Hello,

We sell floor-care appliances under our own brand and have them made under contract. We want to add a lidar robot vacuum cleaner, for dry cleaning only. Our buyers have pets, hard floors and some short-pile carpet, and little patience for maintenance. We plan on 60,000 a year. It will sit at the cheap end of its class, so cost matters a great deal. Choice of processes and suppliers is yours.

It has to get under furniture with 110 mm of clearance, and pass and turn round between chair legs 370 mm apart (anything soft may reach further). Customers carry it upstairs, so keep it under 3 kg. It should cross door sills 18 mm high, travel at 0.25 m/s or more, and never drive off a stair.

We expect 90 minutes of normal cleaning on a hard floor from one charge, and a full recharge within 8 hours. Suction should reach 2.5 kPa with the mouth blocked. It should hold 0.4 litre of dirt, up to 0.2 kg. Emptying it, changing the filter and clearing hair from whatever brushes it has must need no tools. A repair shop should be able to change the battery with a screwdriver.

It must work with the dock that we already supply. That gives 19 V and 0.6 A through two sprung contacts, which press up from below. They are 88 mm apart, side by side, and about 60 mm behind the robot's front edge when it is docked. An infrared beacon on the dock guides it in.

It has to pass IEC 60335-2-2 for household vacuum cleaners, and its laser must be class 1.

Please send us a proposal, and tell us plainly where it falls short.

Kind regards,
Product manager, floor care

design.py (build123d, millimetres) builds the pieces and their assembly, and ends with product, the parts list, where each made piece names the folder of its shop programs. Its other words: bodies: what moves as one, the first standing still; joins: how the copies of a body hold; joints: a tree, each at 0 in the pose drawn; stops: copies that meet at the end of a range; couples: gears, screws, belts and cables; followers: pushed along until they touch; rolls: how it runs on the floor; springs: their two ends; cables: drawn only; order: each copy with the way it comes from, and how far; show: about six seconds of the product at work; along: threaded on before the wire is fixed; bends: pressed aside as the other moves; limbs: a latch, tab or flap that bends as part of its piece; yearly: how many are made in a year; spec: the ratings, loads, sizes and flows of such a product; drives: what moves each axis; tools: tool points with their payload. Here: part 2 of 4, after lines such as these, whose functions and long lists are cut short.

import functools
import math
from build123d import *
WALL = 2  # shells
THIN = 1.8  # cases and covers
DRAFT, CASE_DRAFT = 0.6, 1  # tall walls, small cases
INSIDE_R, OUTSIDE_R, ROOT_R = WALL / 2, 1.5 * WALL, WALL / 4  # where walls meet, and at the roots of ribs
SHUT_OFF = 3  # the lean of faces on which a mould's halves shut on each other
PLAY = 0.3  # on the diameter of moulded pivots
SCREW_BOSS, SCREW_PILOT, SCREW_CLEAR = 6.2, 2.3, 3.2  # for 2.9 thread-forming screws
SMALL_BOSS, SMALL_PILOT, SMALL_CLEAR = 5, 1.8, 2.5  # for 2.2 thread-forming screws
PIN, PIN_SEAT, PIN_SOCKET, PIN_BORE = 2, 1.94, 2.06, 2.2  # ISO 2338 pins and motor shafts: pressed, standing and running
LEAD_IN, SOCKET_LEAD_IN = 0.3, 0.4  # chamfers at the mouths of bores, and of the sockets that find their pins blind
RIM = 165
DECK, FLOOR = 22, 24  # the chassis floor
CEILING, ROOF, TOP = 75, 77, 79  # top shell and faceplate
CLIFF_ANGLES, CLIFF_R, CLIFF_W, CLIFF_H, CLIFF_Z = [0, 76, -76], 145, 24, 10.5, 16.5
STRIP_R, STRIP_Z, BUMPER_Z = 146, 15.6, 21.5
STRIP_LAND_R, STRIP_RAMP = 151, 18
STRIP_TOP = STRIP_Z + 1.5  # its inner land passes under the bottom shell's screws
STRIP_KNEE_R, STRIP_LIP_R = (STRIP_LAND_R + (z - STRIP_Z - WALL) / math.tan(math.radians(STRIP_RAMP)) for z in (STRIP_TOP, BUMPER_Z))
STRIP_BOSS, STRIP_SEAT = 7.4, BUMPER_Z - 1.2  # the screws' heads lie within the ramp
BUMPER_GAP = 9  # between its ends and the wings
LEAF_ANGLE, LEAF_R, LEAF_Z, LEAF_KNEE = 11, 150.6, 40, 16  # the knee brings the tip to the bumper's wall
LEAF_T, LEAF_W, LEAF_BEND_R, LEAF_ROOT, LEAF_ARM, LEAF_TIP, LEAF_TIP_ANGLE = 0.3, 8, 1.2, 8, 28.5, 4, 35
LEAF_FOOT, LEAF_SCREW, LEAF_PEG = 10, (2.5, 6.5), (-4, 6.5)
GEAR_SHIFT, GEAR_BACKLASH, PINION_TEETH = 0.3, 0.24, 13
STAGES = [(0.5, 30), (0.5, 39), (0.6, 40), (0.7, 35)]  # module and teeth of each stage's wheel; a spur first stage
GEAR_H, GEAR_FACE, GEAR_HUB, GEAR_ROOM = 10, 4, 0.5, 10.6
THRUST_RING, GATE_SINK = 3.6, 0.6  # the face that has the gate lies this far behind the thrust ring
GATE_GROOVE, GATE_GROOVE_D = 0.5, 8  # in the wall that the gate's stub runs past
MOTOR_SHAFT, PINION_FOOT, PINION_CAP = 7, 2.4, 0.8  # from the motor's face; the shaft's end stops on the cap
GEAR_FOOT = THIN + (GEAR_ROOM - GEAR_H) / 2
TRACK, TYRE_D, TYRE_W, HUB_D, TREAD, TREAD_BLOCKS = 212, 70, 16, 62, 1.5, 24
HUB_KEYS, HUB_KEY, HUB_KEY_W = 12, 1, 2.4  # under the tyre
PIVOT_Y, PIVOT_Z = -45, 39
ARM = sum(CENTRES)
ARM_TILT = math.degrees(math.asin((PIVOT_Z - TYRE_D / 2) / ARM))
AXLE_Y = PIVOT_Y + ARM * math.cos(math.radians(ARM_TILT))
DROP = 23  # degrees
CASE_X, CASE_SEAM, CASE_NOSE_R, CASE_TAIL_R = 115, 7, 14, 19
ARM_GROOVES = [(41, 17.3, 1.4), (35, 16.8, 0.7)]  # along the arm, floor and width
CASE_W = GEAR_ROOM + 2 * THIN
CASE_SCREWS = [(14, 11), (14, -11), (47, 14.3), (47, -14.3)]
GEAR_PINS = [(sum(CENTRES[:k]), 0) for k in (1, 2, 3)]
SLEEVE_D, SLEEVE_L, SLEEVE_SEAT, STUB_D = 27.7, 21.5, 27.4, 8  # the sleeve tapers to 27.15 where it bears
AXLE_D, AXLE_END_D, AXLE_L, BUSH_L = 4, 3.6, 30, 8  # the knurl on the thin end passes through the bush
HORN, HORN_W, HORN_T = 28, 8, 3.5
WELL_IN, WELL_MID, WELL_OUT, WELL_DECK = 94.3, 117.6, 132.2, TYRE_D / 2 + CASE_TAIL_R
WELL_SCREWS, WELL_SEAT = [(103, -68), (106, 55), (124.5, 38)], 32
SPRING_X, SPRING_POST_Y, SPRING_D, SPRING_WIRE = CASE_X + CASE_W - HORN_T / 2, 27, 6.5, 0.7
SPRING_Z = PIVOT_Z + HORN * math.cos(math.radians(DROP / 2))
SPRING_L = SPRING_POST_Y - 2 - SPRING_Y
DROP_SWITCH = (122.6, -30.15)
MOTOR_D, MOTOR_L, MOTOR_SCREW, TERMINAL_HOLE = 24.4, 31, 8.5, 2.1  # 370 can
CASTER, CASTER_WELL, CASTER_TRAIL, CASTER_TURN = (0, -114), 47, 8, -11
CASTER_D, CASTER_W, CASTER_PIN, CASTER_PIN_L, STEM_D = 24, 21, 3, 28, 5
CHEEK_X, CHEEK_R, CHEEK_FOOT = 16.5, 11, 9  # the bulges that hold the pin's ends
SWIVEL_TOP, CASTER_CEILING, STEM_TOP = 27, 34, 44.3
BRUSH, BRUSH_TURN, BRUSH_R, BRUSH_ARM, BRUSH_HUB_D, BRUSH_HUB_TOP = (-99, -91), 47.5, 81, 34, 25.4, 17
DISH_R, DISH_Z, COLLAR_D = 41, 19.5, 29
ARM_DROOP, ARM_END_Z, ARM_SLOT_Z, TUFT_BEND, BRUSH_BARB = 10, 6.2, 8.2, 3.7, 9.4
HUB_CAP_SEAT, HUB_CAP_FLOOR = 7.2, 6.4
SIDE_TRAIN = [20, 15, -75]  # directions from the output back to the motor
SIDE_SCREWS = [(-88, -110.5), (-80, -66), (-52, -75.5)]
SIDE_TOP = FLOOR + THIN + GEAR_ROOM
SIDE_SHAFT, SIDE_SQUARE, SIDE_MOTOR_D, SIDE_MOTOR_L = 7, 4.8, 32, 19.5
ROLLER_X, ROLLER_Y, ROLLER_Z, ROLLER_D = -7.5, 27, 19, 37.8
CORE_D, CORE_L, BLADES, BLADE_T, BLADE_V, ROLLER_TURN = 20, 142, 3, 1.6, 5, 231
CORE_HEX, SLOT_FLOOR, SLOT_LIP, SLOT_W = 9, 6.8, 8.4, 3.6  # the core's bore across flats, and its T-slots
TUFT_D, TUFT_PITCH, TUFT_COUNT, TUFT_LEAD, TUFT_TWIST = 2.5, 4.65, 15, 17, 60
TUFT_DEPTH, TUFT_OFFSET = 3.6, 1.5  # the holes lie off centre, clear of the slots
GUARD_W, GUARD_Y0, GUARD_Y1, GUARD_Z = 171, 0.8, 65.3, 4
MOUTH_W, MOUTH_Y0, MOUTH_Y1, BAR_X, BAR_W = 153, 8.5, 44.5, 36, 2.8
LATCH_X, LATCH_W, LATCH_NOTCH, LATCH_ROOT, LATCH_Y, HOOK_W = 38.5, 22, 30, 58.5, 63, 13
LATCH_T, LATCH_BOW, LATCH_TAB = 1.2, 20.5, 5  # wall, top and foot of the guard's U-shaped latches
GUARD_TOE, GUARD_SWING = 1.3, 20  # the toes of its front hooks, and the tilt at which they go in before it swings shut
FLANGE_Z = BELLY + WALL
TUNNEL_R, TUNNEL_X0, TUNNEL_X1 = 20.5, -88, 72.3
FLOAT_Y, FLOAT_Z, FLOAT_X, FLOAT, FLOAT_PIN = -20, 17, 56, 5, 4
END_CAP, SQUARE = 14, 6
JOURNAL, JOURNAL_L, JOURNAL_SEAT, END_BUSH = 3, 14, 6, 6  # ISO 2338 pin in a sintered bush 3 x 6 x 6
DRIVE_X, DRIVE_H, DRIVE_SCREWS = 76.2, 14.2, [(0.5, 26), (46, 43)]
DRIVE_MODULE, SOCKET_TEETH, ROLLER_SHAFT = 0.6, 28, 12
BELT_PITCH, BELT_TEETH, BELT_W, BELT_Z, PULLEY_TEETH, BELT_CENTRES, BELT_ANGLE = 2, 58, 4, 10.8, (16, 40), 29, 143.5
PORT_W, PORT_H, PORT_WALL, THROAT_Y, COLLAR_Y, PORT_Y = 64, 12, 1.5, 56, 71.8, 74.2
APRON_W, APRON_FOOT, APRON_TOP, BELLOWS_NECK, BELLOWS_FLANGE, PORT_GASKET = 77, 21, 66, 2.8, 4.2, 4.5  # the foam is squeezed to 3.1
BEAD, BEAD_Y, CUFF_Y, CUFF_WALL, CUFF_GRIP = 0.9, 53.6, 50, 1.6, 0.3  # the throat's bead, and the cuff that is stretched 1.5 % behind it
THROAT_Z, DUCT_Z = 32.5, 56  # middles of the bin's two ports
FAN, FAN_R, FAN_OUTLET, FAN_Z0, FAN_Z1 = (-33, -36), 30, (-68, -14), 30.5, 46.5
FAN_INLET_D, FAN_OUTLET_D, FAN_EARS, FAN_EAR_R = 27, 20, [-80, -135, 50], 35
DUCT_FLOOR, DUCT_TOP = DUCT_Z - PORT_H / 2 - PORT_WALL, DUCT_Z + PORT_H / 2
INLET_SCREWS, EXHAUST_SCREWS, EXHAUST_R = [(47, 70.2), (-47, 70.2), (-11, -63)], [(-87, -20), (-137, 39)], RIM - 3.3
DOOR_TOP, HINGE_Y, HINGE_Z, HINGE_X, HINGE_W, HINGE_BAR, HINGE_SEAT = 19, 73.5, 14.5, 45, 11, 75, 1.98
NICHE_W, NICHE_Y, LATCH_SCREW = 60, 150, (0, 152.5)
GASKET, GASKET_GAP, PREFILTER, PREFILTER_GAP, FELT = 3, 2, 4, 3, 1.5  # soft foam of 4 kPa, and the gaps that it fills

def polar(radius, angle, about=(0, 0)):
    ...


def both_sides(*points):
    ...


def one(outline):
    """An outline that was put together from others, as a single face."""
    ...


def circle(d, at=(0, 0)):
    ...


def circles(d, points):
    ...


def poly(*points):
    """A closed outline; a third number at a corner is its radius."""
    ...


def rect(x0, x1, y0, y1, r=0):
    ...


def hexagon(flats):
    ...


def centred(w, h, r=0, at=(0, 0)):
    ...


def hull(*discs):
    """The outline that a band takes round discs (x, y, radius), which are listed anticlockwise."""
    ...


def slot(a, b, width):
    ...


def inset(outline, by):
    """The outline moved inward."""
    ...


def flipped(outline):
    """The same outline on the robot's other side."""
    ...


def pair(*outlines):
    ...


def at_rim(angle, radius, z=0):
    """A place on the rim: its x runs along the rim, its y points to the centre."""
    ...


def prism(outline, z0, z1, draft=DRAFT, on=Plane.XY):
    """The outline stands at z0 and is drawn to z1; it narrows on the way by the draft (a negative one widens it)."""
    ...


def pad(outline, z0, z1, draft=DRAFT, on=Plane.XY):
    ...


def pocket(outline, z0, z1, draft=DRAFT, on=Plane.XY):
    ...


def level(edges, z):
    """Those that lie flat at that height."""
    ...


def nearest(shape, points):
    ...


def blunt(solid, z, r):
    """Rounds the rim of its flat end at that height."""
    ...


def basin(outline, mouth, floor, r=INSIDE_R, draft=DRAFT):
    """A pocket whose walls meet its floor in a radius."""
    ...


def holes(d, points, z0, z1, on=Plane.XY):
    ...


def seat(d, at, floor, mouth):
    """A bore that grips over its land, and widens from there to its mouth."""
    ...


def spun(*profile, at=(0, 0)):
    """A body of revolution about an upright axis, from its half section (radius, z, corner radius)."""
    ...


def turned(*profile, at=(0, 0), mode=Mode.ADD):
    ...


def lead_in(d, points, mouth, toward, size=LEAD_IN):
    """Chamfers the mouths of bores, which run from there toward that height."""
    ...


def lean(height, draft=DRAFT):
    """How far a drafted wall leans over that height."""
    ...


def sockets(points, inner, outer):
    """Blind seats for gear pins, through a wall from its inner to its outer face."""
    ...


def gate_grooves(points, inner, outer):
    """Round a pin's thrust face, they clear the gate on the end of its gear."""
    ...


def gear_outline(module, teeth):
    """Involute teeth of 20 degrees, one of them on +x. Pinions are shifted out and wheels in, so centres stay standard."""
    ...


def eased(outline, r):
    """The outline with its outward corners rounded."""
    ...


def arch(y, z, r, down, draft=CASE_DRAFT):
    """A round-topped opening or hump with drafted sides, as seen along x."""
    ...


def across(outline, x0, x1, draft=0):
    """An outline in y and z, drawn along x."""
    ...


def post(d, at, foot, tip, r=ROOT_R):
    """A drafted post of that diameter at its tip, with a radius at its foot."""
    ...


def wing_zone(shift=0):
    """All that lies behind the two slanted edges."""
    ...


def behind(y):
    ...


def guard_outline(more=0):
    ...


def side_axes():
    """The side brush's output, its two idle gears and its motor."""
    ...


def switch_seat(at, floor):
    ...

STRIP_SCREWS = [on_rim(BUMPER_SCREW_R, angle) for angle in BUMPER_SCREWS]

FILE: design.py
def make_bumper_strip():
    edge = STRIP_Z + lean(RIM - STRIP_LAND_R, STRIP_RAMP)
    over_ramp = spun((STRIP_LAND_R, STRIP_Z + WALL / 2), (RIM, edge + WALL / 2), (RIM, DECK), (STRIP_LAND_R, DECK))
    with BuildPart() as strip:
        turned((STRIP_R, STRIP_Z), (STRIP_LAND_R, STRIP_Z), (RIM - 0.1, edge, 0.8), (RIM, BUMPER_Z),
               (STRIP_LIP_R, BUMPER_Z), (STRIP_KNEE_R, STRIP_TOP), (STRIP_R, STRIP_TOP))
        add([boss & over_ramp for boss in prism(circles(STRIP_BOSS, STRIP_SCREWS), BUMPER_Z, STRIP_Z, -DRAFT)])
        pocket(wing_zone(-BUMPER_GAP), 0, DECK, 0)
        notches = [rect(-17.5, 17.5, -9.7, 10, 3.5).moved(at_rim(angle, CLIFF_R)) for angle in CLIFF_ANGLES]
        pocket([*notches, circle(39, (BRUSH[0], BRUSH[1] - 1.5))], 0, DECK, 0)
        pad([centred(6, 1.4).moved(at_rim(side * angle, 148.4)) for angle in (29, 62, 87.5) for side in (1, -1)], STRIP_TOP, DECK - 0.3)  # keep the bumper from rising
        holes(SMALL_CLEAR, STRIP_SCREWS, STRIP_Z, BUMPER_Z)
        pocket(circles(5, STRIP_SCREWS), STRIP_SEAT, STRIP_Z, -DRAFT)
    return strip.part


def make_leaf_spring():
    """The foot lies on z = 0; the blade stands along x, and its arm bends toward -y. Free, it stands 2.5 further out: 0.8 N on the bumper at rest."""
    r, t = LEAF_BEND_R, LEAF_T
    knee = (LEAF_ROOT + 2, 0)
    tip = polar(LEAF_ARM, -LEAF_KNEE, knee)
    path = [(-LEAF_ROOT, 0), knee, tip, polar(LEAF_TIP, LEAF_TIP_ANGLE - LEAF_KNEE, tip)]
    normals = [90, 90 - LEAF_KNEE / 2, 90 - LEAF_KNEE + LEAF_TIP_ANGLE / 2, 90 - LEAF_KNEE + LEAF_TIP_ANGLE]
    back = [polar(t / math.cos(math.radians(half)), normal, p) for p, normal, half in zip(path, normals, (0, LEAF_KNEE / 2, LEAF_TIP_ANGLE / 2, 0))]
    with BuildPart() as leaf:
        pad(poly(path[0], (*path[1], r), (*path[2], r + t), path[3], back[3], (*back[2], r), (*back[1], r + t), back[0]), r + t + 0.5, r + t + 0.5 + LEAF_W, 0)
        add(across(poly((0, 0, r + t), (LEAF_FOOT, 0), (LEAF_FOOT, t), (t, t, r), (t, 4), (0, 4)), -LEAF_ROOT, LEAF_ROOT - 1))
        holes(SMALL_CLEAR, [LEAF_SCREW], 0, t)
        holes(2.2, [LEAF_PEG], 0, t)
    return leaf.part


# ---------------------------------------------------------------- gears
def make_pinion():
    # Its bore is pressed on the motor shaft's knurl; the knurls of bought shafts and pins are drawn smooth
    with BuildPart() as pinion:
        pad(gear_outline(STAGES[0][0], PINION_TEETH), PINION_FOOT, MOTOR_SHAFT + PINION_CAP, 0)
        holes(PIN_SEAT, [(0, 0)], PINION_FOOT, MOTOR_SHAFT)
        lead_in(PIN_SEAT, [(0, 0)], PINION_FOOT, MOTOR_SHAFT)
    return pinion.part


def wheel_of_stage(stage, z0, z1, hub):
    """A toothed rim on a thin web; the hollow opens toward z0."""
    module, teeth = STAGES[stage]
    pad(gear_outline(module, teeth), z0, z1, 0)
    pocket(circle(module * (teeth - 7)) - circle(hub), z0, z0 + math.copysign(2, z1 - z0), 0)


def make_cluster(stage):
    """The wheel of one stage with the pinion of the next."""
    with BuildPart() as gear:
        wheel_of_stage(stage, GEAR_HUB, GEAR_HUB + GEAR_FACE, 5.5)
        pad(gear_outline(STAGES[stage + 1][0], PINION_TEETH), GEAR_HUB + GEAR_FACE, GEAR_H - GATE_SINK, 0)
        pad(circle(THRUST_RING), GEAR_H - GATE_SINK, GEAR_H, 0)
        pad(circle(5.5), 0, GEAR_HUB, 0)
        holes(PIN_BORE, [(0, 0)], 0, GEAR_H)
        lead_in(PIN_BORE, [(0, 0)], 0, GEAR_H)
        lead_in(PIN_BORE, [(0, 0)], GEAR_H, 0)
    return gear.part


def make_first_gear():
    return make_cluster(0)


def make_second_gear():
    return make_cluster(1)


def make_third_gear():
    return make_cluster(2)


def make_axle_gear():
    with BuildPart() as gear:
        wheel_of_stage(3, GEAR_H - GEAR_HUB, GEAR_H - GEAR_HUB - GEAR_FACE - 0.4, 7.6)
        pad(circle(7.6), GEAR_H, 1.2)
        holes(AXLE_D - 0.06, [(0, 0)], 0, GEAR_H)
        lead_in(AXLE_D - 0.06, [(0, 0)], 1.2, GEAR_H)
    return gear.part


def meshed(axes, teeth, turn=0):
    """The turn of each gear of a train at which its teeth mesh, from the output back to the motor."""
    turns = [turn]
    for a, b, wheel in zip(axes, axes[1:], teeth):
        line = math.degrees(math.atan2(b[1] - a[1], b[0] - a[0]))
        turns.append(line + 180 + ((line - turns[-1]) * wheel - 180) / PINION_TEETH)
    return [Location((*at, 0), (0, 0, angle)) for at, angle in zip(axes, turns)]


# ---------------------------------------------------------------- wheel modules; a gear arm lies along x, with z outboard
def arm_outline():
    return hull((0, 0, CASE_NOSE_R), (ARM, 0, CASE_TAIL_R))


def arm_grooves():
    return [rect(x - w / 2, x + w / 2, side * y, side * (y + 2)) for x, y, w in ARM_GROOVES for side in (1, -1)]


def make_gear_arm():
    with BuildPart() as case:
        pad(arm_outline(), CASE_SEAM, 0, CASE_DRAFT)
        pocket(arm_grooves(), CASE_SEAM, 0, -CASE_DRAFT)
        pad(inset(arm_outline(), 1.05), CASE_SEAM, CASE_SEAM + 1.2, 0)  # lap joint
        basin(inset(arm_outline(), WALL), CASE_SEAM + 1.2, THIN, THIN / 2, CASE_DRAFT)
        holes(5.8, [(0, MOTOR_SCREW), (0, -MOTOR_SCREW)], THIN, THIN + 1)  # flat seats for the motor screws' heads
        for at in CASE_SCREWS:
            post(SMALL_BOSS + 0.3, at, THIN, CASE_SEAM)
        pocket([circle(7.2, at) for at in CASE_SCREWS], CASE_SEAM, CASE_SEAM + 2, 0)
        pad(circle(SLEEVE_D), 0, -SLEEVE_L, 0.8)  # holds the motor, and is the arm's inner pivot
        basin(circle(MOTOR_D + 0.75), -SLEEVE_L, 0, 0.8, 0.8)  # inside the radius of the motor's can
        post(11.6, (ARM, 0), 0, -BUSH_L, THIN / 2)
        seat(7.94, (ARM, 0), 0, -BUSH_L)  # sintered bush 4 x 8 x 8
        holes(AXLE_D + 0.6, [(ARM, 0)], 0, THIN)
        holes(6.5, [(0, 0)], 0, THIN)
        holes(3.3, [(0, MOTOR_SCREW), (0, -MOTOR_SCREW)], 0, THIN)
        holes(PIN_SOCKET, GEAR_PINS[:1], -1, THIN)  # the motor closes it
        lead_in(PIN_SOCKET, GEAR_PINS[:1], THIN, 0, SOCKET_LEAD_IN)
        sockets(GEAR_PINS[1:], THIN, 0)
        gate_grooves(GEAR_PINS[1:2], THIN, 0)
        pocket(circles(SMALL_PILOT, CASE_SCREWS), CASE_SEAM, 1)
    return case.part


def horn_outline(side):
    return slot((0, 0), polar(HORN, side * (90 + DROP / 2 + ARM_TILT)), HORN_W)


def make_arm_cover(side):
    with BuildPart() as cover:
        pad(arm_outline(), CASE_SEAM, CASE_W, CASE_DRAFT)
        pocket(arm_grooves(), CASE_SEAM, CASE_W, -CASE_DRAFT)
        pad(horn_outline(side), CASE_W - HORN_T, CASE_W)  # the spring pulls here
        basin(inset(arm_outline(), WALL), CASE_SEAM, CASE_W - THIN, THIN / 2, CASE_DRAFT)
        pocket(inset(arm_outline(), 0.95), CASE_SEAM, CASE_SEAM + 1.4, 0)
        pad(circles(6.8, CASE_SCREWS), CASE_W - 1, CASE_SEAM)
        pad(circle(STUB_D), CASE_W, CASE_W + 3, 0)  # the arm's outer pivot
        pocket(circle(STUB_D - 3.4), CASE_W + 3, CASE_W, 0)
        pocket(circles(4.8, CASE_SCREWS), CASE_W, CASE_SEAM + 1.6)
        holes(SMALL_CLEAR, CASE_SCREWS, CASE_SEAM, CASE_W)
        sockets(GEAR_PINS, CASE_W - THIN, CASE_W)
        gate_grooves(GEAR_PINS[::2], CASE_W - THIN, CASE_W)
        holes(AXLE_D + PLAY, [(ARM, 0)], CASE_SEAM, CASE_W)
        lead_in(AXLE_D + PLAY, [(ARM, 0)], CASE_W - THIN, CASE_W)
        pocket(circle(3, polar(HORN, side * (90 + DROP / 2 + ARM_TILT))), CASE_W, CASE_SEAM)
    return cover.part


def make_left_arm_cover():
    return make_arm_cover(1)


def make_right_arm_cover():
    return make_arm_cover(-1)


def axle_profile():
    """It is knurled where hub and gear sit; z is that of the gear arm."""
    r, end, z1, collar = AXLE_D / 2, AXLE_END_D / 2, CASE_W - 0.2, GEAR_FOOT
    z0 = z1 - AXLE_L
    return [(0, z0), (end - 0.4, z0), (end, z0 + 0.4), (end, -BUSH_L - 0.4), (r, -BUSH_L), (r, collar),
            (3, collar), (3, collar + 1.2), (r, collar + 1.2), (r, z1 - 0.4), (r - 0.4, z1), (0, z1)]


def make_axle():
    with BuildPart() as axle:
        turned(*axle_profile())
    return axle.part


def hub_drum():
    """Its flange locks the tyre sideways, and its keys carry the torque."""
    with BuildPart(mode=Mode.PRIVATE) as drum:
        pad(circle(HUB_D + 2 * HUB_KEY), -HUB_KEY_W / 2, HUB_KEY_W / 2, 0)
        for way in (1, -1):
            pad(circle(HUB_D), 0, way * TYRE_W / 2)
            with PolarLocations(HUB_D / 2, HUB_KEYS):
                pad(centred(2 * HUB_KEY - 0.2, HUB_KEY_W), 0, way * (TYRE_W / 2 - 1.5))
    return drum.part


def make_wheel_hub():
    half = TYRE_W / 2
    with BuildPart() as hub:
        add(hub_drum())
        basin(circle(HUB_D - 4), half, WALL - half)
        pad(circle(9), 1 - half, 0.6)
        with PolarLocations(0, 6):
            pad(rect(3.5, HUB_D / 2 - 1.5, -0.7, 0.7), 1 - half, -1)
        holes(AXLE_END_D - 0.06, [(0, 0)], 1 - half, 1)
        lead_in(AXLE_END_D - 0.06, [(0, 0)], 0.6, -half)
    return hub.part


def make_tyre():
    r, half = TYRE_D / 2, TYRE_W / 2
    chevron = poly((2.2, 0), (0.5, 3.3), (-4.4, 3.3), (-2.7, 0), (-4.4, -3.3), (0.5, -3.3))
    shoulder = poly((7, 4.4), (4, half), (-1.6, half), (1.4, 4.4))
    with BuildPart() as tyre:
        pad(circle(TYRE_D - 2 * TREAD), -half, half, 0)
        with PolarLocations(0, TREAD_BLOCKS):
            pad([chevron, shoulder, shoulder.rotate(Axis.X, 180)], r - TREAD - 1, r + 0.2, 0, Plane.YZ)
        turned((20, -half), (r - 0.7, -half), (r, -3.8), (r, 3.8), (r - 0.7, half), (20, half), mode=Mode.INTERSECT)
        add(hub_drum(), mode=Mode.SUBTRACT)  # moulded on the hub
    return tyre.part


def pivot_notches(side):
    """The wheel housing's halves of the arm's two pivots."""
    return [across(arch(PIVOT_Y, PIVOT_Z, d / 2, 20, SHUT_OFF), side * x0, side * x1) for d, x0, x1 in ((SLEEVE_SEAT, 60, 100), (STUB_D + PLAY, 128, 160))]


def make_wheel_housing(side):
    place = lambda outline: outline if side > 0 else flipped(outline)
    outline = poly((WELL_IN, -63.5, 4), (WELL_OUT, -63.5, 7), (WELL_OUT, 33.5, 5), (WELL_MID, 33.5, 1), (WELL_MID, 50.5, 4), (WELL_IN, 50.5, 4))
    hump = rect(WELL_IN + 0.05, WELL_MID - 0.05, -30, 50.4)
    screws, deck_top = [(side * x, y) for x, y in WELL_SCREWS], WELL_DECK + WALL
    stop_y = PIVOT_Y + (deck_top - PIVOT_Z) * math.tan(math.radians(DROP / 2)) + HORN_W / 2 / math.cos(math.radians(DROP / 2))

    def over_tyre(sides, more, r):
        section = circle(TYRE_D + 4 + 2 * more, (AXLE_Y, TYRE_D / 2)) & rect(-60, 80, WELL_DECK - WALL - 1, 90)
        dome = prism(place(sides), FLOOR, 80) & across(section, -RIM, RIM)
        return dome.fillet(r, dome.edges().filter_by(GeomType.ELLIPSE))

    with BuildPart() as housing:
        add(blunt(prism(place(outline), FLOOR, deck_top), deck_top, WALL))
        add(over_tyre(hump, WALL, WALL))
        fillet(nearest(housing.part, [(side * WELL_MID, AXLE_Y, deck_top)]), INSIDE_R)
        pad(circles(10, screws), FLOOR, WELL_SEAT + WALL)
        basin(place(inset(outline, WALL)), FLOOR, WELL_DECK)
        add(over_tyre(inset(hump, WALL), 0, INSIDE_R), mode=Mode.SUBTRACT)
        pocket(circles(SCREW_BOSS + 0.6, screws), FLOOR, WELL_SEAT)
        lead_in(SCREW_BOSS + 0.6, screws, FLOOR, WELL_SEAT, ROOT_R)
        holes(SCREW_CLEAR, screws, WELL_SEAT, WELL_SEAT + WALL)
        add(pivot_notches(side), mode=Mode.SUBTRACT)
        pocket(place(rect(SPRING_X - HORN_T / 2 - 0.6, SPRING_X + HORN_T / 2 + 0.5, -56, stop_y)), WELL_DECK - 1, deck_top, 0)  # its rear end stops the horn
        pad(circle(4.2, (side * SPRING_X, SPRING_POST_Y)), deck_top - 0.5, SPRING_Z + 4)
        pad(place(rect(SPRING_X - 0.8, SPRING_X + 0.8, SPRING_POST_Y - 12, SPRING_POST_Y + 5.5)), deck_top - 1, SPRING_Z - SPRING_D / 2 - 0.5)
        switch_seat((side * DROP_SWITCH[0], DROP_SWITCH[1]), deck_top)
    return housing.part


def make_left_wheel_housing():
    return make_wheel_housing(1)


def make_right_wheel_housing():
    return make_wheel_housing(-1)


def coil(outer, wire, length):
    with BuildPart() as spring:
        pad(circle(outer) - circle(outer - 2 * wire), 0, length, 0)
    return spring.part


def make_wheel_spring():
    """It pulls 9.2 N, which is 4.5 N at the tyre: the arm stays on its stop up to 7.3 N of traction, about where the tyre slips."""
    # One loop hooks into the horn's hole and the other over the housing's post, 78.2 apart; only the coils between them are drawn
    return coil(SPRING_D, SPRING_WIRE, SPRING_L)


# ---------------------------------------------------------------- caster
@functools.cache
def swivel_body(skin=0):
    r, cheek = CASTER_WELL / 2 - 1.5 - skin, CASTER_W / 2 + 2.7
    with BuildPart(mode=Mode.PRIVATE) as body:
        turned((0, 8 + skin), (16 - 0.5 * skin, 8 + skin, 7 - skin), (r - 0.1, 19 + 0.3 * skin), (r, SWIVEL_TOP + skin), (0, SWIVEL_TOP + skin))
        pocket(pair(rect(cheek - skin, 30, -30, 30)), 0, 18 + skin)
        pocket(rect(-CASTER_W / 2 - 0.7 - skin, CASTER_W / 2 + 0.7 + skin, CASTER_TRAIL - CASTER_D / 2 - 1.1 - skin, 40, 3 + skin), 0, CASTER_D + 1 + skin)
    return body.part


def make_caster_swivel():
    with BuildPart() as swivel:
        add(swivel_body())
        ramp = poly((-6, 7.2), (-15.5, 7.2, 7), (-21, 18.5), (-19, 18.5), (-13, 9), (-6, 9))
        add([across(ramp, x - 0.6, x + 0.6) for x in (-4.2, 4.2)])  # skid ribs
        add(swivel_body(THIN) & prism(rect(-30, 30, -30, -7), 0, 40, -DRAFT), mode=Mode.SUBTRACT)
        bulge = lambda less, x: one(circle(2 * (CHEEK_R - less), (CHEEK_X - CHEEK_R, CASTER_TRAIL)) & rect(CASTER_W / 2 + x, 30, -30, 30))
        pad(pair(bulge(0, 0.9)), 19, CHEEK_FOOT)
        pocket(pair(one(circle(CASTER_WELL - 6.6) & rect(CASTER_W / 2 + 2.7, 30, -5.5, 30))), SWIVEL_TOP, 18 + THIN)
        pocket(pair(bulge(1.3, 2.8)), 18 + THIN, CASTER_D / 2 + CASTER_PIN)
        pad(circle(9), SWIVEL_TOP - 1, CASTER_CEILING)
        holes(STEM_D - 0.06, [(0, 0)], SWIVEL_TOP - 0.7, CASTER_CEILING)
        end = CASTER_PIN_L / 2 + PLAY / 2  # the pin clips in from below, into two pockets whose closed ends hold it endways
        add(across(circle(CASTER_PIN + 0.04, (CASTER_TRAIL, CASTER_D / 2)), -end, end), mode=Mode.SUBTRACT)
        pocket(centred(2 * end, CASTER_PIN - 0.35, 0, (0, CASTER_TRAIL)), CASTER_D / 2, 5, -8)
    return swivel.part


def make_caster_roller():
    half, r = CASTER_W / 2, CASTER_D / 2
    with BuildPart() as roller:
        with BuildSketch(Plane.XZ):
            with BuildLine():
                ThreePointArc((r - 2.5, -half), (r, 0), (r - 2.5, half))
                Polyline((r - 2.5, half), (CASTER_PIN / 2 + 0.2, half), (CASTER_PIN / 2 + 0.1, 0), (CASTER_PIN / 2 + 0.2, -half), (r - 2.5, -half))
            make_face()
        revolve(axis=Axis.Z)
        for end in (half, -half):
            pocket(circle(CASTER_D - 7.4) - circle(6.6), end, end / half)
    return roller.part


def stem_profile():
    r, z0 = STEM_D / 2, SWIVEL_TOP - 0.7
    return [(0, z0), (r - 0.5, z0), (r, z0 + 0.5), (r, STEM_TOP), (4, STEM_TOP), (4, STEM_TOP + 1.2), (3.6, STEM_TOP + 1.6), (0, STEM_TOP + 1.6)]


def make_caster_stem():
    with BuildPart() as stem:
        turned(*stem_profile())
    return stem.part


# ---------------------------------------------------------------- side brush
def side_case_outline():
    out, third, second, motor = side_axes()
    return hull((*out, 15.2), (*motor, 13.5), (*second, 12.6), (*third, 15))


def side_ears():
    third = side_axes()[1]
    return [slot(at, [(3 * a + b) / 4 for a, b in zip(at, third)], 7.4) for at in SIDE_SCREWS]


def make_side_gear_case():
    with BuildPart() as case:
        pad(side_case_outline(), SIDE_TOP, FLOOR, CASE_DRAFT)
        pad(side_ears(), SIDE_TOP - THIN, SIDE_TOP, 0)
        basin(inset(side_case_outline(), 1.6), SIDE_TOP, FLOOR + THIN, 0.8, CASE_DRAFT)
        pad([circle(COLLAR_D, BRUSH) - circle(COLLAR_D - 2.6, BRUSH), circle(SIDE_SHAFT + 4, BRUSH)], FLOOR, DISH_Z - 1, CASE_DRAFT)
        pocket(circle(SIDE_SHAFT + 0.35, BRUSH), FLOOR + THIN, DISH_Z - 2)
        holes(PIN_SOCKET, side_axes()[1:3], FLOOR, SIDE_TOP)  # the chassis closes them
        lead_in(PIN_SOCKET, side_axes()[1:3], FLOOR + THIN, FLOOR, SOCKET_LEAD_IN)
        gate_grooves(side_axes()[2:3], FLOOR + THIN, FLOOR)
        holes(SCREW_CLEAR, SIDE_SCREWS, FLOOR, SIDE_TOP)
    return case.part


def side_motor_screws():
    return [polar(MOTOR_SCREW, SIDE_TRAIN[2] + turn, side_axes()[3]) for turn in (90, -90)]


def make_side_gear_lid():
    with BuildPart() as lid:
        pad(inset(side_case_outline(), -1.7), SIDE_TOP + THIN, SIDE_TOP - 3)  # its skirt finds the case before the pins meet their sockets
        pocket(inset(side_case_outline(), -0.1), SIDE_TOP, SIDE_TOP - 3, -10)
        pocket([inset(ear, -0.6) for ear in side_ears()], SIDE_TOP, SIDE_TOP - 3, 0)
        pad(side_ears(), SIDE_TOP, SIDE_TOP + THIN, 0)
        for d, points in ((SCREW_CLEAR, SIDE_SCREWS), (4.2, [BRUSH]), (6.5, side_axes()[3:]), (3.3, side_motor_screws())):
            holes(d, points, SIDE_TOP, SIDE_TOP + THIN)
        holes(PIN_SOCKET, side_axes()[2:3], SIDE_TOP, SIDE_TOP + THIN)  # the motor closes it
        lead_in(PIN_SOCKET, side_axes()[2:3], SIDE_TOP, SIDE_TOP + THIN, SOCKET_LEAD_IN)
        lead_in(4.2, [BRUSH], SIDE_TOP, SIDE_TOP + THIN, SOCKET_LEAD_IN)
        sockets(side_axes()[1:2], SIDE_TOP, SIDE_TOP + THIN)
        gate_grooves(side_axes()[1:2], SIDE_TOP, SIDE_TOP + THIN)
    return lid.part


def make_brush_gear():
    """The side brush's gear and shaft; the split square end snaps into the hub, and its barbs' backs slope so that a hand pulls the brush off."""
    top, shoulder, neck, half = FLOOR + GEAR_FOOT + GEAR_H, BRUSH_HUB_TOP, BRUSH_BARB, SIDE_SQUARE / 2
    with BuildPart() as gear:
        wheel_of_stage(3, top - GEAR_HUB, top - GEAR_HUB - GEAR_FACE - 0.4, SIDE_SHAFT)
        pad(circle(SIDE_SHAFT), top - 2, shoulder)
        pad(circle(SIDE_SHAFT), top - 3, top, 0)
        pad(circle(8.2), top - 4, FLOOR + GEAR_FOOT)
        pad(circle(3.9), top, top + THIN, 0)
        prongs = poly((half, shoulder), (half - 0.08, neck + 0.15), (half + 0.4, neck - 0.45), (half - 0.4, neck - 1.9),
                      (0.75, neck - 1.9), (0.65, shoulder - 1), (0, shoulder - 1), (0, shoulder))
        for side in (1, -1):
            add(prism(prongs, -half, half, 0, Plane.XZ).rotate(Axis.Z, 90 - 90 * side) & prism(centred(10, SIDE_SQUARE), shoulder, 0))
        pocket(circle(2), top + THIN, shoulder + 2, 0.5)
        pocket(circle(2), top + THIN, top, 0)
    return gear.part


def brush_dome(skin=0):
    r = BRUSH_HUB_D / 2 - skin
    return spun((0, 5.5 + skin), (8.5 - 0.3 * skin, 5.5 + skin, 8 - skin), (r - 0.1, 11 + 0.4 * skin, 4 - skin), (r, 17 + skin), (0, 17 + skin))


def arm_slot(more=0):
    return centred(7.4, 4.2 + 2 * more, 0, (11.1, 0))

def make_brush_hub():
    with BuildPart() as hub:
        add(brush_dome())
        add(brush_dome(1.6) - prism(circle(11.8), 0, 9.2, 0) - prism(circle(9.2), 9, 20), mode=Mode.SUBTRACT)
        with PolarLocations(0, 3):
            pocket(arm_slot(), ARM_SLOT_Z, BRUSH_HUB_TOP + 1, -SHUT_OFF)
        with Locations(Rot(0, 0, -60)):
            pad(poly((11.4, -3.4), (16, -1.4), (16, 1.4), (11.4, 3.4)), 17, 11.6)
            pad(rect(14, 23, -1.3, 1.3, 1), 14.4, 11.6, 0)  # pull tab
        pocket(centred(SIDE_SQUARE + 0.15, SIDE_SQUARE + 0.15), 17, 9)
        pocket(circle(9.6), 5, HUB_CAP_SEAT, 0)
        pocket(circle(8), 5, 9.5, 0)
    return hub.part


def make_hub_cap():
    with BuildPart() as cap:
        turned((0, 5.1), (4.8, 5.1, 0.5), (4.8, HUB_CAP_SEAT), (3.7, HUB_CAP_SEAT), (3.3, HUB_CAP_FLOOR), (0, HUB_CAP_FLOOR))
    return cap.part


ARM_END = Pos(BRUSH_ARM, 0, ARM_END_Z) * Rot(0, ARM_DROOP, 0)
TUFT_ROOT = (2.6, 8)


def tuft_root():
    return across(circle(TUFT_ROOT[0]), -TUFT_ROOT[1], 1.5)


def make_brush_arms():
    with BuildPart() as arms:
        pad(circle(15), 9.3, 12.3, 0)
        pad(circle(12.4), 12.3, BRUSH_HUB_TOP, 0)  # the felt washer keeps it down in the hub
        with PolarLocations(0, 3):
            add(prism(poly((-28, -2), (0, -2.2), (0, 2.2), (-28, 2)), -1.9, 1.9, 0).moved(ARM_END))
            add(tuft_root().moved(ARM_END), mode=Mode.SUBTRACT)
        holes(9, [(0, 0)], 5, BRUSH_HUB_TOP)
    return arms.part


def make_brush_tuft():
    """A fan of nylon bristles along +x; the arm is moulded round its root. It is bought straight, and drawn as the floor bends it, 3 up at its tip."""
    length = BRUSH_R - BRUSH_ARM
    with BuildPart() as tuft:
        add(tuft_root())
        for z, count, spread in ((-0.6, 7, 5), (0, 8, 5.8), (0.6, 7, 4.6)):
            ways = [2 * k / (count - 1) - 1 for k in range(count)]
            edge = [p for w in ways for p in ((length - abs(w), w * spread - 0.3), (length - abs(w), w * spread + 0.3), (13, (w + 1 / (count - 1)) * 1.9))]
            pad(poly((0.5, -1), *edge[:-1], (0.5, 1)), z - 0.25, z + 0.25, 0, Plane.XY.rotated((0, -TUFT_BEND, 0)))
    return tuft.part


def felt_washer_outline():
    return one(circle(14) - circle(SIDE_SHAFT))


def make_felt_washer():
    return sheet(felt_washer_outline(), FELT)


# ---------------------------------------------------------------- roller housing and guard
LATCHES = [ROLLER_X - LATCH_X, ROLLER_X + LATCH_X]
BARS = [ROLLER_X - BAR_X, ROLLER_X + BAR_X]


def port(more, z=0):
    """The section of the throat and of the inlet duct, grown all round."""
    return centred(PORT_W + 2 * more, PORT_H + 2 * more, 0, (0, z))


def ported(*sections):
    """A run of the throat's section through places (y, how far it is grown there)."""
    return Solid.make_loft([port(more, THROAT_Z).moved(Plane.XZ.offset(-y).location).outer_wire() for y, more in sections], ruled=True)


def tunnel(more):
    return across(arch(ROLLER_Y, ROLLER_Z, TUNNEL_R + more, 30), -RIM, RIM) & prism(rect(TUNNEL_X0 + THIN - more, TUNNEL_X1 - THIN + more, -10, 70),
                                                                                    FLANGE_Z - (more < THIN), 60)


def blunt_ends(solid, ends, r):
    """Rounds the arch of a tunnel at each of those ends."""
    return solid.fillet(r, [edge for edge in solid.edges() if edge.bounding_box().size.X < 1 and (edge @ 0.5).Z > FLANGE_Z + 1
                            and any(abs((edge @ 0.5).X - x) < THIN + 1 for x in ends)])


def tunnel_notches():
    """For the end cap and for the drive's bearing boss."""
    half, r = END_CAP / 2 + 0.1, 2
    top, foot = ROLLER_Z + half, half + lean(ROLLER_Z + half - r, SHUT_OFF)
    crown = half - lean(r, SHUT_OFF)
    return [across(poly((ROLLER_Y - foot, 0), (ROLLER_Y + foot, 0), (ROLLER_Y + crown, top, r), (ROLLER_Y - crown, top, r)), -RIM, -80),
            across(arch(ROLLER_Y, ROLLER_Z, 11.4, 15, SHUT_OFF), 66, RIM)]


def make_roller_housing():
    stop_z, flange_top = DECK - (2 - FLOAT_Y) * math.tan(math.radians(FLOAT)) - 0.02, FLANGE_Z + WALL
    with BuildPart() as housing:
        pad(rect(TUNNEL_X0 - 2, TUNNEL_X1, -4, GUARD_Y1 + 0.6, 3), FLANGE_Z, flange_top, 0)
        add(blunt_ends(tunnel(THIN), [TUNNEL_X0], WALL))
        plate = across(poly((-4, FLANGE_Z), (52, FLANGE_Z), (51.5, 47, 4), (41, 47, 3), (10, 31), (-3.7, 31, 4)), TUNNEL_X1 - 3, TUNNEL_X1)
        add(plate & prism(rect(TUNNEL_X1 - WALL - 0.1, 80, -10, 70), FLANGE_Z, 50))  # carries the drive
        sill, half = THROAT_Z - PORT_H / 2 - PORT_WALL, PORT_W / 2 + PORT_WALL
        add(prism(port(PORT_WALL, THROAT_Z), -THROAT_Y, -ROLLER_Y - 5, -DRAFT, Plane.XZ) & prism(rect(-half, half, 0, PORT_Y), sill - 1, 50))
        back, front, high = ROLLER_Y + TUNNEL_R + THIN, ROLLER_Y - TUNNEL_R - THIN, THROAT_Z - PORT_H / 2
        plate_roots = [(TUNNEL_X1 - WALL, y, z) for y, z in ((back - 2, high), (front + 2, high), (0, flange_top), (back + 1.5, flange_top))]
        fillet(nearest(housing.part, [(0, back, flange_top), *plate_roots]), THIN / 2)
        fillet(nearest(housing.part, [(0, back - 1, sill), *both_sides((half, back - 5, THROAT_Z))]), PORT_WALL / 2)
        bead = ported((BEAD_Y, PORT_WALL + BEAD), (BEAD_Y + 0.8, PORT_WALL + BEAD), (THROAT_Y, PORT_WALL - 0.2))
        add(bead & prism(rect(-half - BEAD, half + BEAD, BEAD_Y, PORT_Y), sill, 50))  # over the top and down both sides, with a lead-in
        arms = pair(rect(FLOAT_X - 1.9, FLOAT_X + 1.9, FLOAT_Y - 3, 6))
        pad(arms, FLOAT_Z, stop_z)
        pad(arms, FLOAT_Z, FLANGE_Z + 1)
        add([across(circle(FLOAT_PIN, (FLOAT_Y, FLOAT_Z)), x - 4.6, x + 4.6) for x in (FLOAT_X, -FLOAT_X)])
        add([blunt_ends(tunnel(0), [TUNNEL_X0, TUNNEL_X1], THIN / 2), *tunnel_notches()], mode=Mode.SUBTRACT)
        pocket(eased(port(0, THROAT_Z), PORT_WALL / 2 + 0.25), -THROAT_Y, -ROLLER_Y, DRAFT, Plane.XZ)
        slots = [centred(HOOK_W + 1, 3, 0, (x, GUARD_Y0 + 1.4)) for x in LATCHES]
        slots += [rect(x - LATCH_W / 2 - 0.5, x + LATCH_W / 2 + 0.5, LATCH_ROOT - LATCH_T - 0.3, LATCH_Y + 0.1) for x in LATCHES]
        pocket(slots, FLANGE_Z, flange_top + THIN / 2, 0)
        holes(SMALL_CLEAR, DRIVE_SCREWS, TUNNEL_X1 - 3, TUNNEL_X1, Plane.YZ)
    return housing.part


@functools.cache
def guard_body(skin=0):
    with BuildPart(mode=Mode.PRIVATE) as body:
        pad(guard_outline(-skin), FLANGE_Z + skin, GUARD_Z + skin, 2)
        fillet(body.faces().sort_by(Axis.Z)[0].edges(), 3.5 - skin)
        pocket([rect(x - LATCH_NOTCH / 2 - skin, x + LATCH_NOTCH / 2 + skin, LATCH_ROOT - skin, PORT_Y) for x in LATCHES], 0, 20)
    return body.part


def make_roller_guard():
    x0, x1, catch = ROLLER_X - MOUTH_W / 2, ROLLER_X + MOUTH_W / 2, FLANGE_Z + WALL + 0.1
    with BuildPart() as guard:
        add(guard_body())
        add(guard_body(THIN), mode=Mode.SUBTRACT)
        pad(rect(x0 - 1.7, x1 + 1.7, MOUTH_Y0 - 3, MOUTH_Y1 + 5.5), GUARD_Z + 1, FLANGE_Z)
        pocket(rect(x0, x1, MOUTH_Y0, MOUTH_Y1), GUARD_Z - 1, FLANGE_Z, -DRAFT)
        pocket([rect(x0, x1, MOUTH_Y0 - 1.3, MOUTH_Y0 + 1), rect(x0, x1, MOUTH_Y1 - 1, MOUTH_Y1 + 3.7)], FLANGE_Z, FLANGE_Z - 2, 0)
        pocket(centred(SCRAPER_L + 0.4, 2.5, 0, (ROLLER_X, MOUTH_Y1 + 2.7)), GUARD_Z, GUARD_Z + 4.4)  # the scraper's groove
        bar = poly((MOUTH_Y0 - 1.5, GUARD_Z + 1.6), (MOUTH_Y0 - 1.5, GUARD_Z), (MOUTH_Y0 + 4, GUARD_Z - 1.4, 10),
                   (MOUTH_Y1 - 4, GUARD_Z - 1.4, 10), (MOUTH_Y1 + 1, GUARD_Z), (MOUTH_Y1 + 1, GUARD_Z + 1.6))
        add([across(bar, x - BAR_W / 2, x + BAR_W / 2) for x in BARS])
        pad([slot((x, 9), (x, 58), 1.6) for end, way in ((x0, -1), (x1, 1)) for x in (end + way * 1.6, end + way * 4.6)], GUARD_Z + 0.5, GUARD_Z - 1, 0)  # skids
        pad(centred(1.8, END_CAP - 2, 0, (TUNNEL_X0 - 1.1, ROLLER_Y)), GUARD_Z + 1, ROLLER_Z + 3)  # keeps the roller in its socket
        pocket(rect(71, 80, ROLLER_Y - 14, ROLLER_Y + 14), FLANGE_Z + 1, 7)  # round the drive
        pocket([centred(0.6, 16, 0, (x, GUARD_Y1 - 7)) for x in (x0, x1)], GUARD_Z - 1, GUARD_Z + 0.3, 0)  # seams from 6 behind the mouth to the rear edge
        # Each latch is a U, whose free leg ends in a tab in the notch: 8 N forward on the tab draws the barb in.
        front, bow = LATCH_ROOT - LATCH_T, (LATCH_Y - LATCH_ROOT) / 2 + LATCH_T / 2 - 0.2
        latch = poly((front, FLANGE_Z - 1), (front + 0.1, LATCH_BOW, bow), (LATCH_Y - 0.15, LATCH_BOW, bow), (LATCH_Y - 0.1, catch + 2.4),
                     (LATCH_Y + 0.7, catch + 0.4), (LATCH_Y + 0.7, catch), (LATCH_Y, catch), (LATCH_Y - 0.1, LATCH_TAB, 0.5), (LATCH_Y - LATCH_T, LATCH_TAB, 0.5),
                     (LATCH_Y - LATCH_T - 0.15, LATCH_BOW - LATCH_T, bow - LATCH_T), (LATCH_ROOT + 0.2, LATCH_BOW - LATCH_T, bow - LATCH_T), (LATCH_ROOT + 0.1, FLANGE_Z - 1))
        hook = poly((GUARD_Y0 + 0.1, FLANGE_Z - 1), (GUARD_Y0, catch), (GUARD_Y0 - GUARD_TOE, catch), (GUARD_Y0 - GUARD_TOE + 1, catch + 2),
                    (GUARD_Y0 + 0.7, catch + 2), (GUARD_Y0 + 1.5, catch), (GUARD_Y0 + 1.6, FLANGE_Z - 1))
        add([across(hook, x - HOOK_W / 2, x + HOOK_W / 2) for x in LATCHES])
        for x in LATCHES:
            add([across(latch, x - LATCH_W, x + LATCH_W) & prism(centred(LATCH_W, 20, 0, (x, LATCH_Y)), FLANGE_Z, end, draft) for end, draft in ((LATCH_BOW + 1, SHUT_OFF), (0, DRAFT))])
    return guard.part


SCRAPER = [(1.5, 8.4), (1.5, 3.6), (0, 0.9), (0.6, 0.2), (3.9, 3.6), (3.9, 8.4)]  # behind the mouth, above the floor
SCRAPER_L = MOUTH_W - 0.6


def make_scraper():
    with BuildPart() as lip:
        add(across(poly(*SCRAPER), -SCRAPER_L / 2, SCRAPER_L / 2))
    return lip.part


def bellows_bore():
    """The cuff's lip, the groove for the throat's bead, and the folds."""
    lip, pitch = PORT_WALL - CUFF_GRIP, 2.5
    folds = [(THROAT_Y + 0.5 + k * pitch, 0 if k % 2 else 1.7) for k in range(7)]
    return [(CUFF_Y, PORT_WALL), (CUFF_Y + 0.8, lip), (BEAD_Y - 0.3, lip), (BEAD_Y - 0.1, lip + BEAD), *folds, (PORT_Y, 1.7)]


def make_throat_bellows():
    """Its cuff is stretched over the floating throat's bead; its neck and flange sit in the inlet duct's apron. The folds give 3 of slack."""
    wall, cuff = 1, PORT_WALL + CUFF_WALL
    folds = [(y, more + wall) for y, more in bellows_bore() if THROAT_Y < y < PORT_Y]
    with BuildPart() as bellows:
        add(ported((CUFF_Y, cuff), (THROAT_Y, cuff), *folds, (COLLAR_Y + 0.2, BELLOWS_NECK), (PORT_Y, BELLOWS_NECK)))
        add(ported(*bellows_bore()), mode=Mode.SUBTRACT)
        pad(port(BELLOWS_FLANGE, THROAT_Z) - port(2, THROAT_Z), 1 - PORT_Y, -PORT_Y, 0, Plane.XZ)
    return bellows.part


def port_gasket_outline():
    """x and y are the robot's x and z."""
    return one(rect(0.5 - APRON_W / 2, APRON_W / 2 - 0.5, DOOR_TOP + GASKET + 0.3, APRON_TOP, 2) - port(1.7, THROAT_Z) - port(0, DUCT_Z))


def make_port_gasket():
    return sheet(port_gasket_outline(), PORT_GASKET)


# ---------------------------------------------------------------- roller; its axis is z, from the middle toward the drive
ROWS = [Rot(0, 0, 360 * k / BLADES) for k in range(BLADES)]
TUFT_SPOTS = [way * (k + 0.5) * TUFT_PITCH for k in range(TUFT_COUNT) if abs((k + 0.5) * TUFT_PITCH - BAR_X) > 3.3 for way in (1, -1)]  # with gaps at the guard's bars
TUFTS = [row * Rot(0, 0, TUFT_LEAD + TUFT_TWIST * abs(z) / (CORE_L / 2)) * Pos(CORE_D / 2 - TUFT_DEPTH, TUFT_OFFSET, z) * Rot(0, 90, 0)
         for row in ROWS for z in TUFT_SPOTS]  # three Vs; each z points out of its hole


def roller_section():
    t_slot = one(rect(SLOT_FLOOR, SLOT_LIP, -SLOT_W / 2, SLOT_W / 2) + rect(SLOT_LIP, CORE_D, -BLADE_T / 2 - 0.05, BLADE_T / 2 + 0.05))
    return one(circle(CORE_D) - hexagon(CORE_HEX) - [t_slot.moved(row) for row in ROWS])


def make_roller_core():
    with BuildPart() as core:
        pad(roller_section(), -CORE_L / 2, CORE_L / 2, 0)
        with Locations(*TUFTS):
            turned((0, -lean(TUFT_D / 2, 31)), (TUFT_D / 2, 0), (TUFT_D / 2, TUFT_DEPTH + 1), (0, TUFT_DEPTH + 1), mode=Mode.SUBTRACT)
    return core.part


def make_roller_tuft():
    """Bristles folded over a wire anchor, which bites into the hole's wall. Free, they reach 1 into the floor; all are drawn as short as it bends them."""
    root, length = TUFT_D / 2 + 0.04, (ROLLER_D - CORE_D) / 2 + TUFT_DEPTH - 0.3
    with BuildPart() as tuft:
        turned((0, 0), (root, 0), (root, TUFT_DEPTH), (2.05, length - 0.2), (0, length))
    return tuft.part


BLADE_L, BLADE_ROOT = CORE_L - 0.2, CORE_D / 2 + 0.2


def blade_tip(x):
    """How far out, and how far aside: the edge is a shallow V."""
    aside = BLADE_V * min(abs(x) / (BLADE_L / 2), 1)
    return math.sqrt((ROLLER_D / 2) ** 2 - (aside + BLADE_T / 2) ** 2), aside


def make_roller_blade():
    """It lies along x and stands toward +y. Its T-foot slides into the core; it is notched at the middle and at the guard's bars."""
    t, foot = BLADE_T / 2, SLOT_W / 2 - 0.1
    sections = []
    for x in (-BLADE_L / 2, 0, BLADE_L / 2):
        out, aside = blade_tip(x)
        section = poly((SLOT_LIP, -t), (BLADE_ROOT, -t), (out, aside - 0.8 * t), (out, aside + 0.8 * t), (BLADE_ROOT, t), (SLOT_LIP, t))
        sections.append(section.moved(Plane.YZ.offset(x).location))
    with BuildPart() as blade:
        loft(sections, ruled=True)
        add(across(rect(SLOT_FLOOR + 0.1, SLOT_LIP, -foot, foot), -BLADE_L / 2, BLADE_L / 2))
        pocket([rect(x - w / 2, x + w / 2, CORE_D / 2 + 2.2, ROLLER_D) for x, w in ((0, 2.4), (BAR_X, BAR_W + 2), (-BAR_X, BAR_W + 2))], -CORE_D, CORE_D, 0)
    return blade.part


def roller_end():
    """The hexagon that keys it in the core, and the hair shield, which closes the blades' slots."""
    pad(hexagon(CORE_HEX - 0.06), 0, -7.2)
    pad(hexagon(CORE_HEX - 0.22), -7.2, -8, 30)
    pad(circle(CORE_D + 4), 0, WALL, 0)


def make_drive_end():
    neck = TUNNEL_X1 - WALL - ROLLER_X - CORE_L / 2
    with BuildPart() as end:
        roller_end()
        post(10.4, (0, 0), WALL, neck, INSIDE_R)
        pad(centred(SQUARE, SQUARE, 0.6), neck, neck + 4.5)
        basin(circle(5.6), -8, neck - WALL)
        pocket(circle(3), neck - WALL, neck + 3)
    return end.part


def make_free_end():
    with BuildPart() as end:
        roller_end()
        holes(JOURNAL - 0.04, [(0, 0)], -JOURNAL_SEAT, WALL)
        lead_in(JOURNAL - 0.04, [(0, 0)], WALL, 0)
    return end.part


END_CAP_L = ROLLER_X - CORE_L / 2 - WALL - 0.3 - TUNNEL_X0


def make_end_cap():
    with BuildPart() as cap:
        pad(centred(END_CAP, END_CAP, 2.5), END_CAP_L, 0)
        pocket(centred(END_CAP - 2.6, END_CAP - 2.6, 1.2) - circle(END_BUSH + 3.2), END_CAP_L, THIN)
        seat(END_BUSH - 0.08, (0, 0), END_CAP_L - END_BUSH, END_CAP_L)
    return cap.part


# ---------------------------------------------------------------- roller drive; x and y are the robot's y and z
SOCKET = (ROLLER_Y, ROLLER_Z)
IDLER = (ROLLER_Y, ROLLER_Z + DRIVE_MODULE * (PINION_TEETH + SOCKET_TEETH) / 2)
ROLLER_MOTOR = polar(BELT_CENTRES, BELT_ANGLE, IDLER)
ROLLER_MOTOR_SCREWS = [polar(8, BELT_ANGLE + turn, ROLLER_MOTOR) for turn in (90, -90)]
PULLEY_R = [teeth * BELT_PITCH / (2 * math.pi) for teeth in PULLEY_TEETH]
BELT_LAND, BELT_BACK, BEARING_Z = 0.254, 0.376, -3.6  # GT2 belt


def drive_outline():
    return hull((*ROLLER_MOTOR, 12.8), (*SOCKET, 11.3), (*IDLER, 15.8))


def drive_ears(width):
    return [slot(at, [(2 * a + b) / 3 for a, b in zip(at, IDLER)], width) for at in DRIVE_SCREWS]


def make_drive_case():
    foot = TUNNEL_X1 - DRIVE_X
    with BuildPart() as case:
        pad([drive_outline(), *circles(SMALL_BOSS, DRIVE_SCREWS), *drive_ears(1.8)], 0, DRIVE_H, 0.8)
        pad(circles(SMALL_BOSS, DRIVE_SCREWS), 0, foot)
        pad(circle(22.4, SOCKET), 0, BEARING_Z - 1.5)
        basin(inset(drive_outline(), 1.6), DRIVE_H, THIN, 0.8, 0.8)
        holes(5.4, ROLLER_MOTOR_SCREWS, THIN, THIN + 1)  # flat seats for the motor screws' heads
        pocket(circle(19.6, SOCKET), DRIVE_H, THIN, 0.5)
        pocket(circle(19.3, SOCKET), THIN, BEARING_Z, 0.5)
        pad(circles(1.2, [polar(9.95, 60 * k, SOCKET) for k in range(6)]), BEARING_Z, BEARING_Z + 4.8, 0.5)  # crush ribs, over the width of bearing 6800
        holes(16.5, [SOCKET], BEARING_Z - 2, 0)
        for d, points in ((10.1, [ROLLER_MOTOR]), (2.8, ROLLER_MOTOR_SCREWS)):
            holes(d, points, -0.01, THIN)
        sockets([IDLER], THIN, 0)
        gate_grooves([IDLER], THIN, 0)
        pocket(circles(SMALL_PILOT, DRIVE_SCREWS), foot, 3)
        pocket(circles(SMALL_PILOT, DRIVE_SCREWS), DRIVE_H, 4.5)
    return case.part


def make_drive_cover():
    with BuildPart() as cover:
        pad([drive_outline(), *drive_ears(SMALL_BOSS + 0.6)], DRIVE_H, DRIVE_H + THIN, 0)
        pad((inset(drive_outline(), 1.7) - inset(drive_outline(), 2.8)) & centred(38, 38).moved(Location(ROLLER_MOTOR, BELT_ANGLE)),
            DRIVE_H, DRIVE_H - 1, 0)  # locating lip
        holes(SMALL_CLEAR, DRIVE_SCREWS, DRIVE_H, DRIVE_H + THIN)
        sockets([IDLER], DRIVE_H, DRIVE_H + THIN)
        holes(GATE_GROOVE_D, [ROLLER_MOTOR], DRIVE_H, DRIVE_H + GATE_GROOVE)  # it clears the gate on the motor's pulley
    return cover.part


def pulley_teeth(teeth, z0, z1):
    r = teeth * BELT_PITCH / (2 * math.pi) - BELT_LAND
    pad(one(circle(2 * r) - circles(1.4, [polar(r - 0.1, 360 * k / teeth) for k in range(teeth)])), z0, z1, 0)


def make_motor_pulley():
    with BuildPart() as pulley:
        pulley_teeth(PULLEY_TEETH[0], 6, DRIVE_H - 1.2)
        pad(circle(13), DRIVE_H - 1.2, DRIVE_H - 0.3, 0)
        holes(2.24, [(0, 0)], 6, ROLLER_SHAFT)  # the shaft's end stops in it
        lead_in(2.24, [(0, 0)], 6, ROLLER_SHAFT)
    return pulley.part


def make_idler_pulley():
    web, top = 7.2, DRIVE_H - 0.3
    with BuildPart() as pulley:
        pad(gear_outline(DRIVE_MODULE, PINION_TEETH), GEAR_FOOT + GATE_SINK, web, 0)
        pad(circle(THRUST_RING), GEAR_FOOT, GEAR_FOOT + GATE_SINK, 0)
        pad(circle(27), web, web + 1.3, 0)
        pulley_teeth(PULLEY_TEETH[1], web + 1.3, top)
        pocket(circle(20.5) - circle(6), top, web + 1.8)
        holes(PIN_BORE, [(0, 0)], 0, DRIVE_H)
        lead_in(PIN_BORE, [(0, 0)], GEAR_FOOT, top)
    return pulley.part


def make_drive_socket():
    mouth = TUNNEL_X1 - THIN - DRIVE_X + 0.1
    with BuildPart() as socket:
        pad(gear_outline(DRIVE_MODULE, SOCKET_TEETH), 2.4, 6.4, 0)
        pad(circle(12.4), BEARING_Z + 5, 2.4, 0)
        pad(circle(10.04), mouth, BEARING_Z + 5, 0)
        pocket(centred(SQUARE + 0.3, SQUARE + 0.3, 0.5), mouth, 1)
        pocket(circle(8.5), 6.4, 2.8)
    return socket.part


BELT_LEAN = math.asin((PULLEY_R[0] - PULLEY_R[1]) / BELT_CENTRES)
BELT_RUN = BELT_CENTRES * math.cos(BELT_LEAN)


def make_timing_belt():
    """From the motor's pulley at the origin along +x; only the teeth of its two runs are drawn."""
    loop = lambda h: hull((0, 0, PULLEY_R[0] + h), (BELT_CENTRES, 0, PULLEY_R[1] + h))
    start = Pos(*polar(PULLEY_R[0] - BELT_LAND, 90 - math.degrees(BELT_LEAN))) * Rot(0, 0, -math.degrees(BELT_LEAN))
    teeth = [poly((s - 0.65, 0.1), (s - 0.3, -0.7), (s + 0.3, -0.7), (s + 0.65, 0.1)).moved(start) for s in range(5, int(BELT_RUN) - 4, BELT_PITCH)]
    with BuildPart() as belt:
        pad([loop(BELT_BACK) - loop(-BELT_LAND), *teeth, *[tooth.rotate(Axis.X, 180) for tooth in teeth]], -BELT_W / 2, BELT_W / 2, 0)
    return belt.part


# ---------------------------------------------------------------- ducts
def inlet_outline(less=0):
    neck = PORT_W / 2 + PORT_WALL - less
    return one(hull((*FAN, 19 - less), (PORT_W / 2 - 8.5, 62, 10 - less), (8.5 - PORT_W / 2, 62, 10 - less)) + rect(-neck, neck, 62, PORT_Y + 2 * less))


def exhaust_outline(less=0):
    x0, x1, y0 = FAN_OUTLET[0] - 13.5 + less, FAN_OUTLET[0] + 13.5 - less, FAN_OUTLET[1] - 13.5 + less
    bend = poly((x0, y0, 13 - less), (x1, y0, 13 - less), (x1, 73.5 - less, 34 - less), (-122, 73.5 - less, 60),
                (-170, 68 - less), (-170, 43 + less), (-122, 51.5 + less, 60), (x0, 51.5 + less, 10 + less))
    return one(bend & circle(2 * (EXHAUST_R + 2 * less)))


def exhaust_reach(less=0):
    """All that lies within the exhaust duct's mouth, which leans in toward its floor."""
    return prism(circle(2 * (EXHAUST_R - less)), DUCT_TOP, DUCT_FLOOR - 1, SHUT_OFF)


def duct_body(outline, at_mouth):
    body = prism(outline(), DUCT_TOP, DUCT_FLOOR)
    add(body.fillet(PORT_WALL, [edge for edge in level(body.edges(), DUCT_FLOOR) if not at_mouth(edge @ 0.5)]))  # it leaves a land for the fan's gasket


def duct_ears(screws, toward):
    pad([slot(at, to, 7.4) for at, to in zip(screws, toward)], DUCT_TOP - PORT_WALL, DUCT_TOP, 0)
    holes(SCREW_CLEAR, screws, DUCT_FLOOR, DUCT_TOP)


def duct_channel(outline, hole):
    basin(outline(PORT_WALL), DUCT_TOP, DUCT_FLOOR + PORT_WALL, PORT_WALL / 2)
    pocket(hole, DUCT_FLOOR, DUCT_TOP, 0)


def duct_lid(outline):
    with BuildPart() as lid:
        pad(outline() - (rect(-40, 40, COLLAR_Y - 0.1, 80)), DUCT_TOP, DUCT_TOP + PORT_WALL, 0)
        pad((outline(PORT_WALL + 0.1) - outline(PORT_WALL + 1.1)) & (rect(-140, 60, -80, 90) - rect(-40, 40, COLLAR_Y - 1, 99)),
            DUCT_TOP, DUCT_TOP - 1.2, 0)  # locates it for welding
    return lid.part


def make_inlet_duct():
    """Its apron faces the bin, and holds both ports."""
    apron = rect(-APRON_W / 2, APRON_W / 2, COLLAR_Y, PORT_Y + 2)
    with BuildPart() as tray:
        duct_body(inlet_outline, lambda p: p.Y > COLLAR_Y)
        pad(apron, DUCT_TOP, APRON_FOOT)
        fillet(nearest(tray.part, [(0, COLLAR_Y, DUCT_FLOOR)]), PORT_WALL / 2)
        duct_ears(INLET_SCREWS, [(30, 67), (-30, 67), FAN])
        duct_channel(inlet_outline, circle(FAN_INLET_D, FAN))
        pad(apron, DUCT_TOP, APRON_TOP)
        pocket(behind(PORT_Y), 0, TOP, 0)
        pocket([port(0, DUCT_Z), port(BELLOWS_NECK, THROAT_Z)], -PORT_Y, -COLLAR_Y, 0, Plane.XZ)
        pocket(port(BELLOWS_FLANGE + 0.1, THROAT_Z), -PORT_Y, 1 - PORT_Y, 0, Plane.XZ)
    return tray.part


def make_inlet_duct_lid():
    return duct_lid(inlet_outline)


def make_exhaust_duct():
    with BuildPart() as tray:
        duct_body(exhaust_outline, lambda p: math.hypot(p.X, p.Y) > RIM - 4)
        duct_ears(EXHAUST_SCREWS, [FAN_OUTLET, (-135, 55)])
        duct_channel(exhaust_outline, circle(FAN_OUTLET_D, FAN_OUTLET))
        add(exhaust_reach(), mode=Mode.INTERSECT)
    return tray.part


def make_exhaust_duct_lid():
    return duct_lid(exhaust_outline)


def sheet(outline, thickness):
    with BuildPart() as cut:
        pad(outline, 0, thickness, 0)
    return cut.part


def fan_gasket_outline():
    return one(hull((*FAN, FAN_INLET_D / 2 + 4.5), (*FAN_OUTLET, FAN_OUTLET_D / 2 + 3.2)) - circle(FAN_INLET_D, FAN) - circle(FAN_OUTLET_D, FAN_OUTLET))


def make_fan_gasket():
    return sheet(fan_gasket_outline(), GASKET)


# ---------------------------------------------------------------- bin
def niche(more=0):
    return rect(-NICHE_W / 2 - more, NICHE_W / 2 + more, NICHE_Y - more, 200, 11 + more)
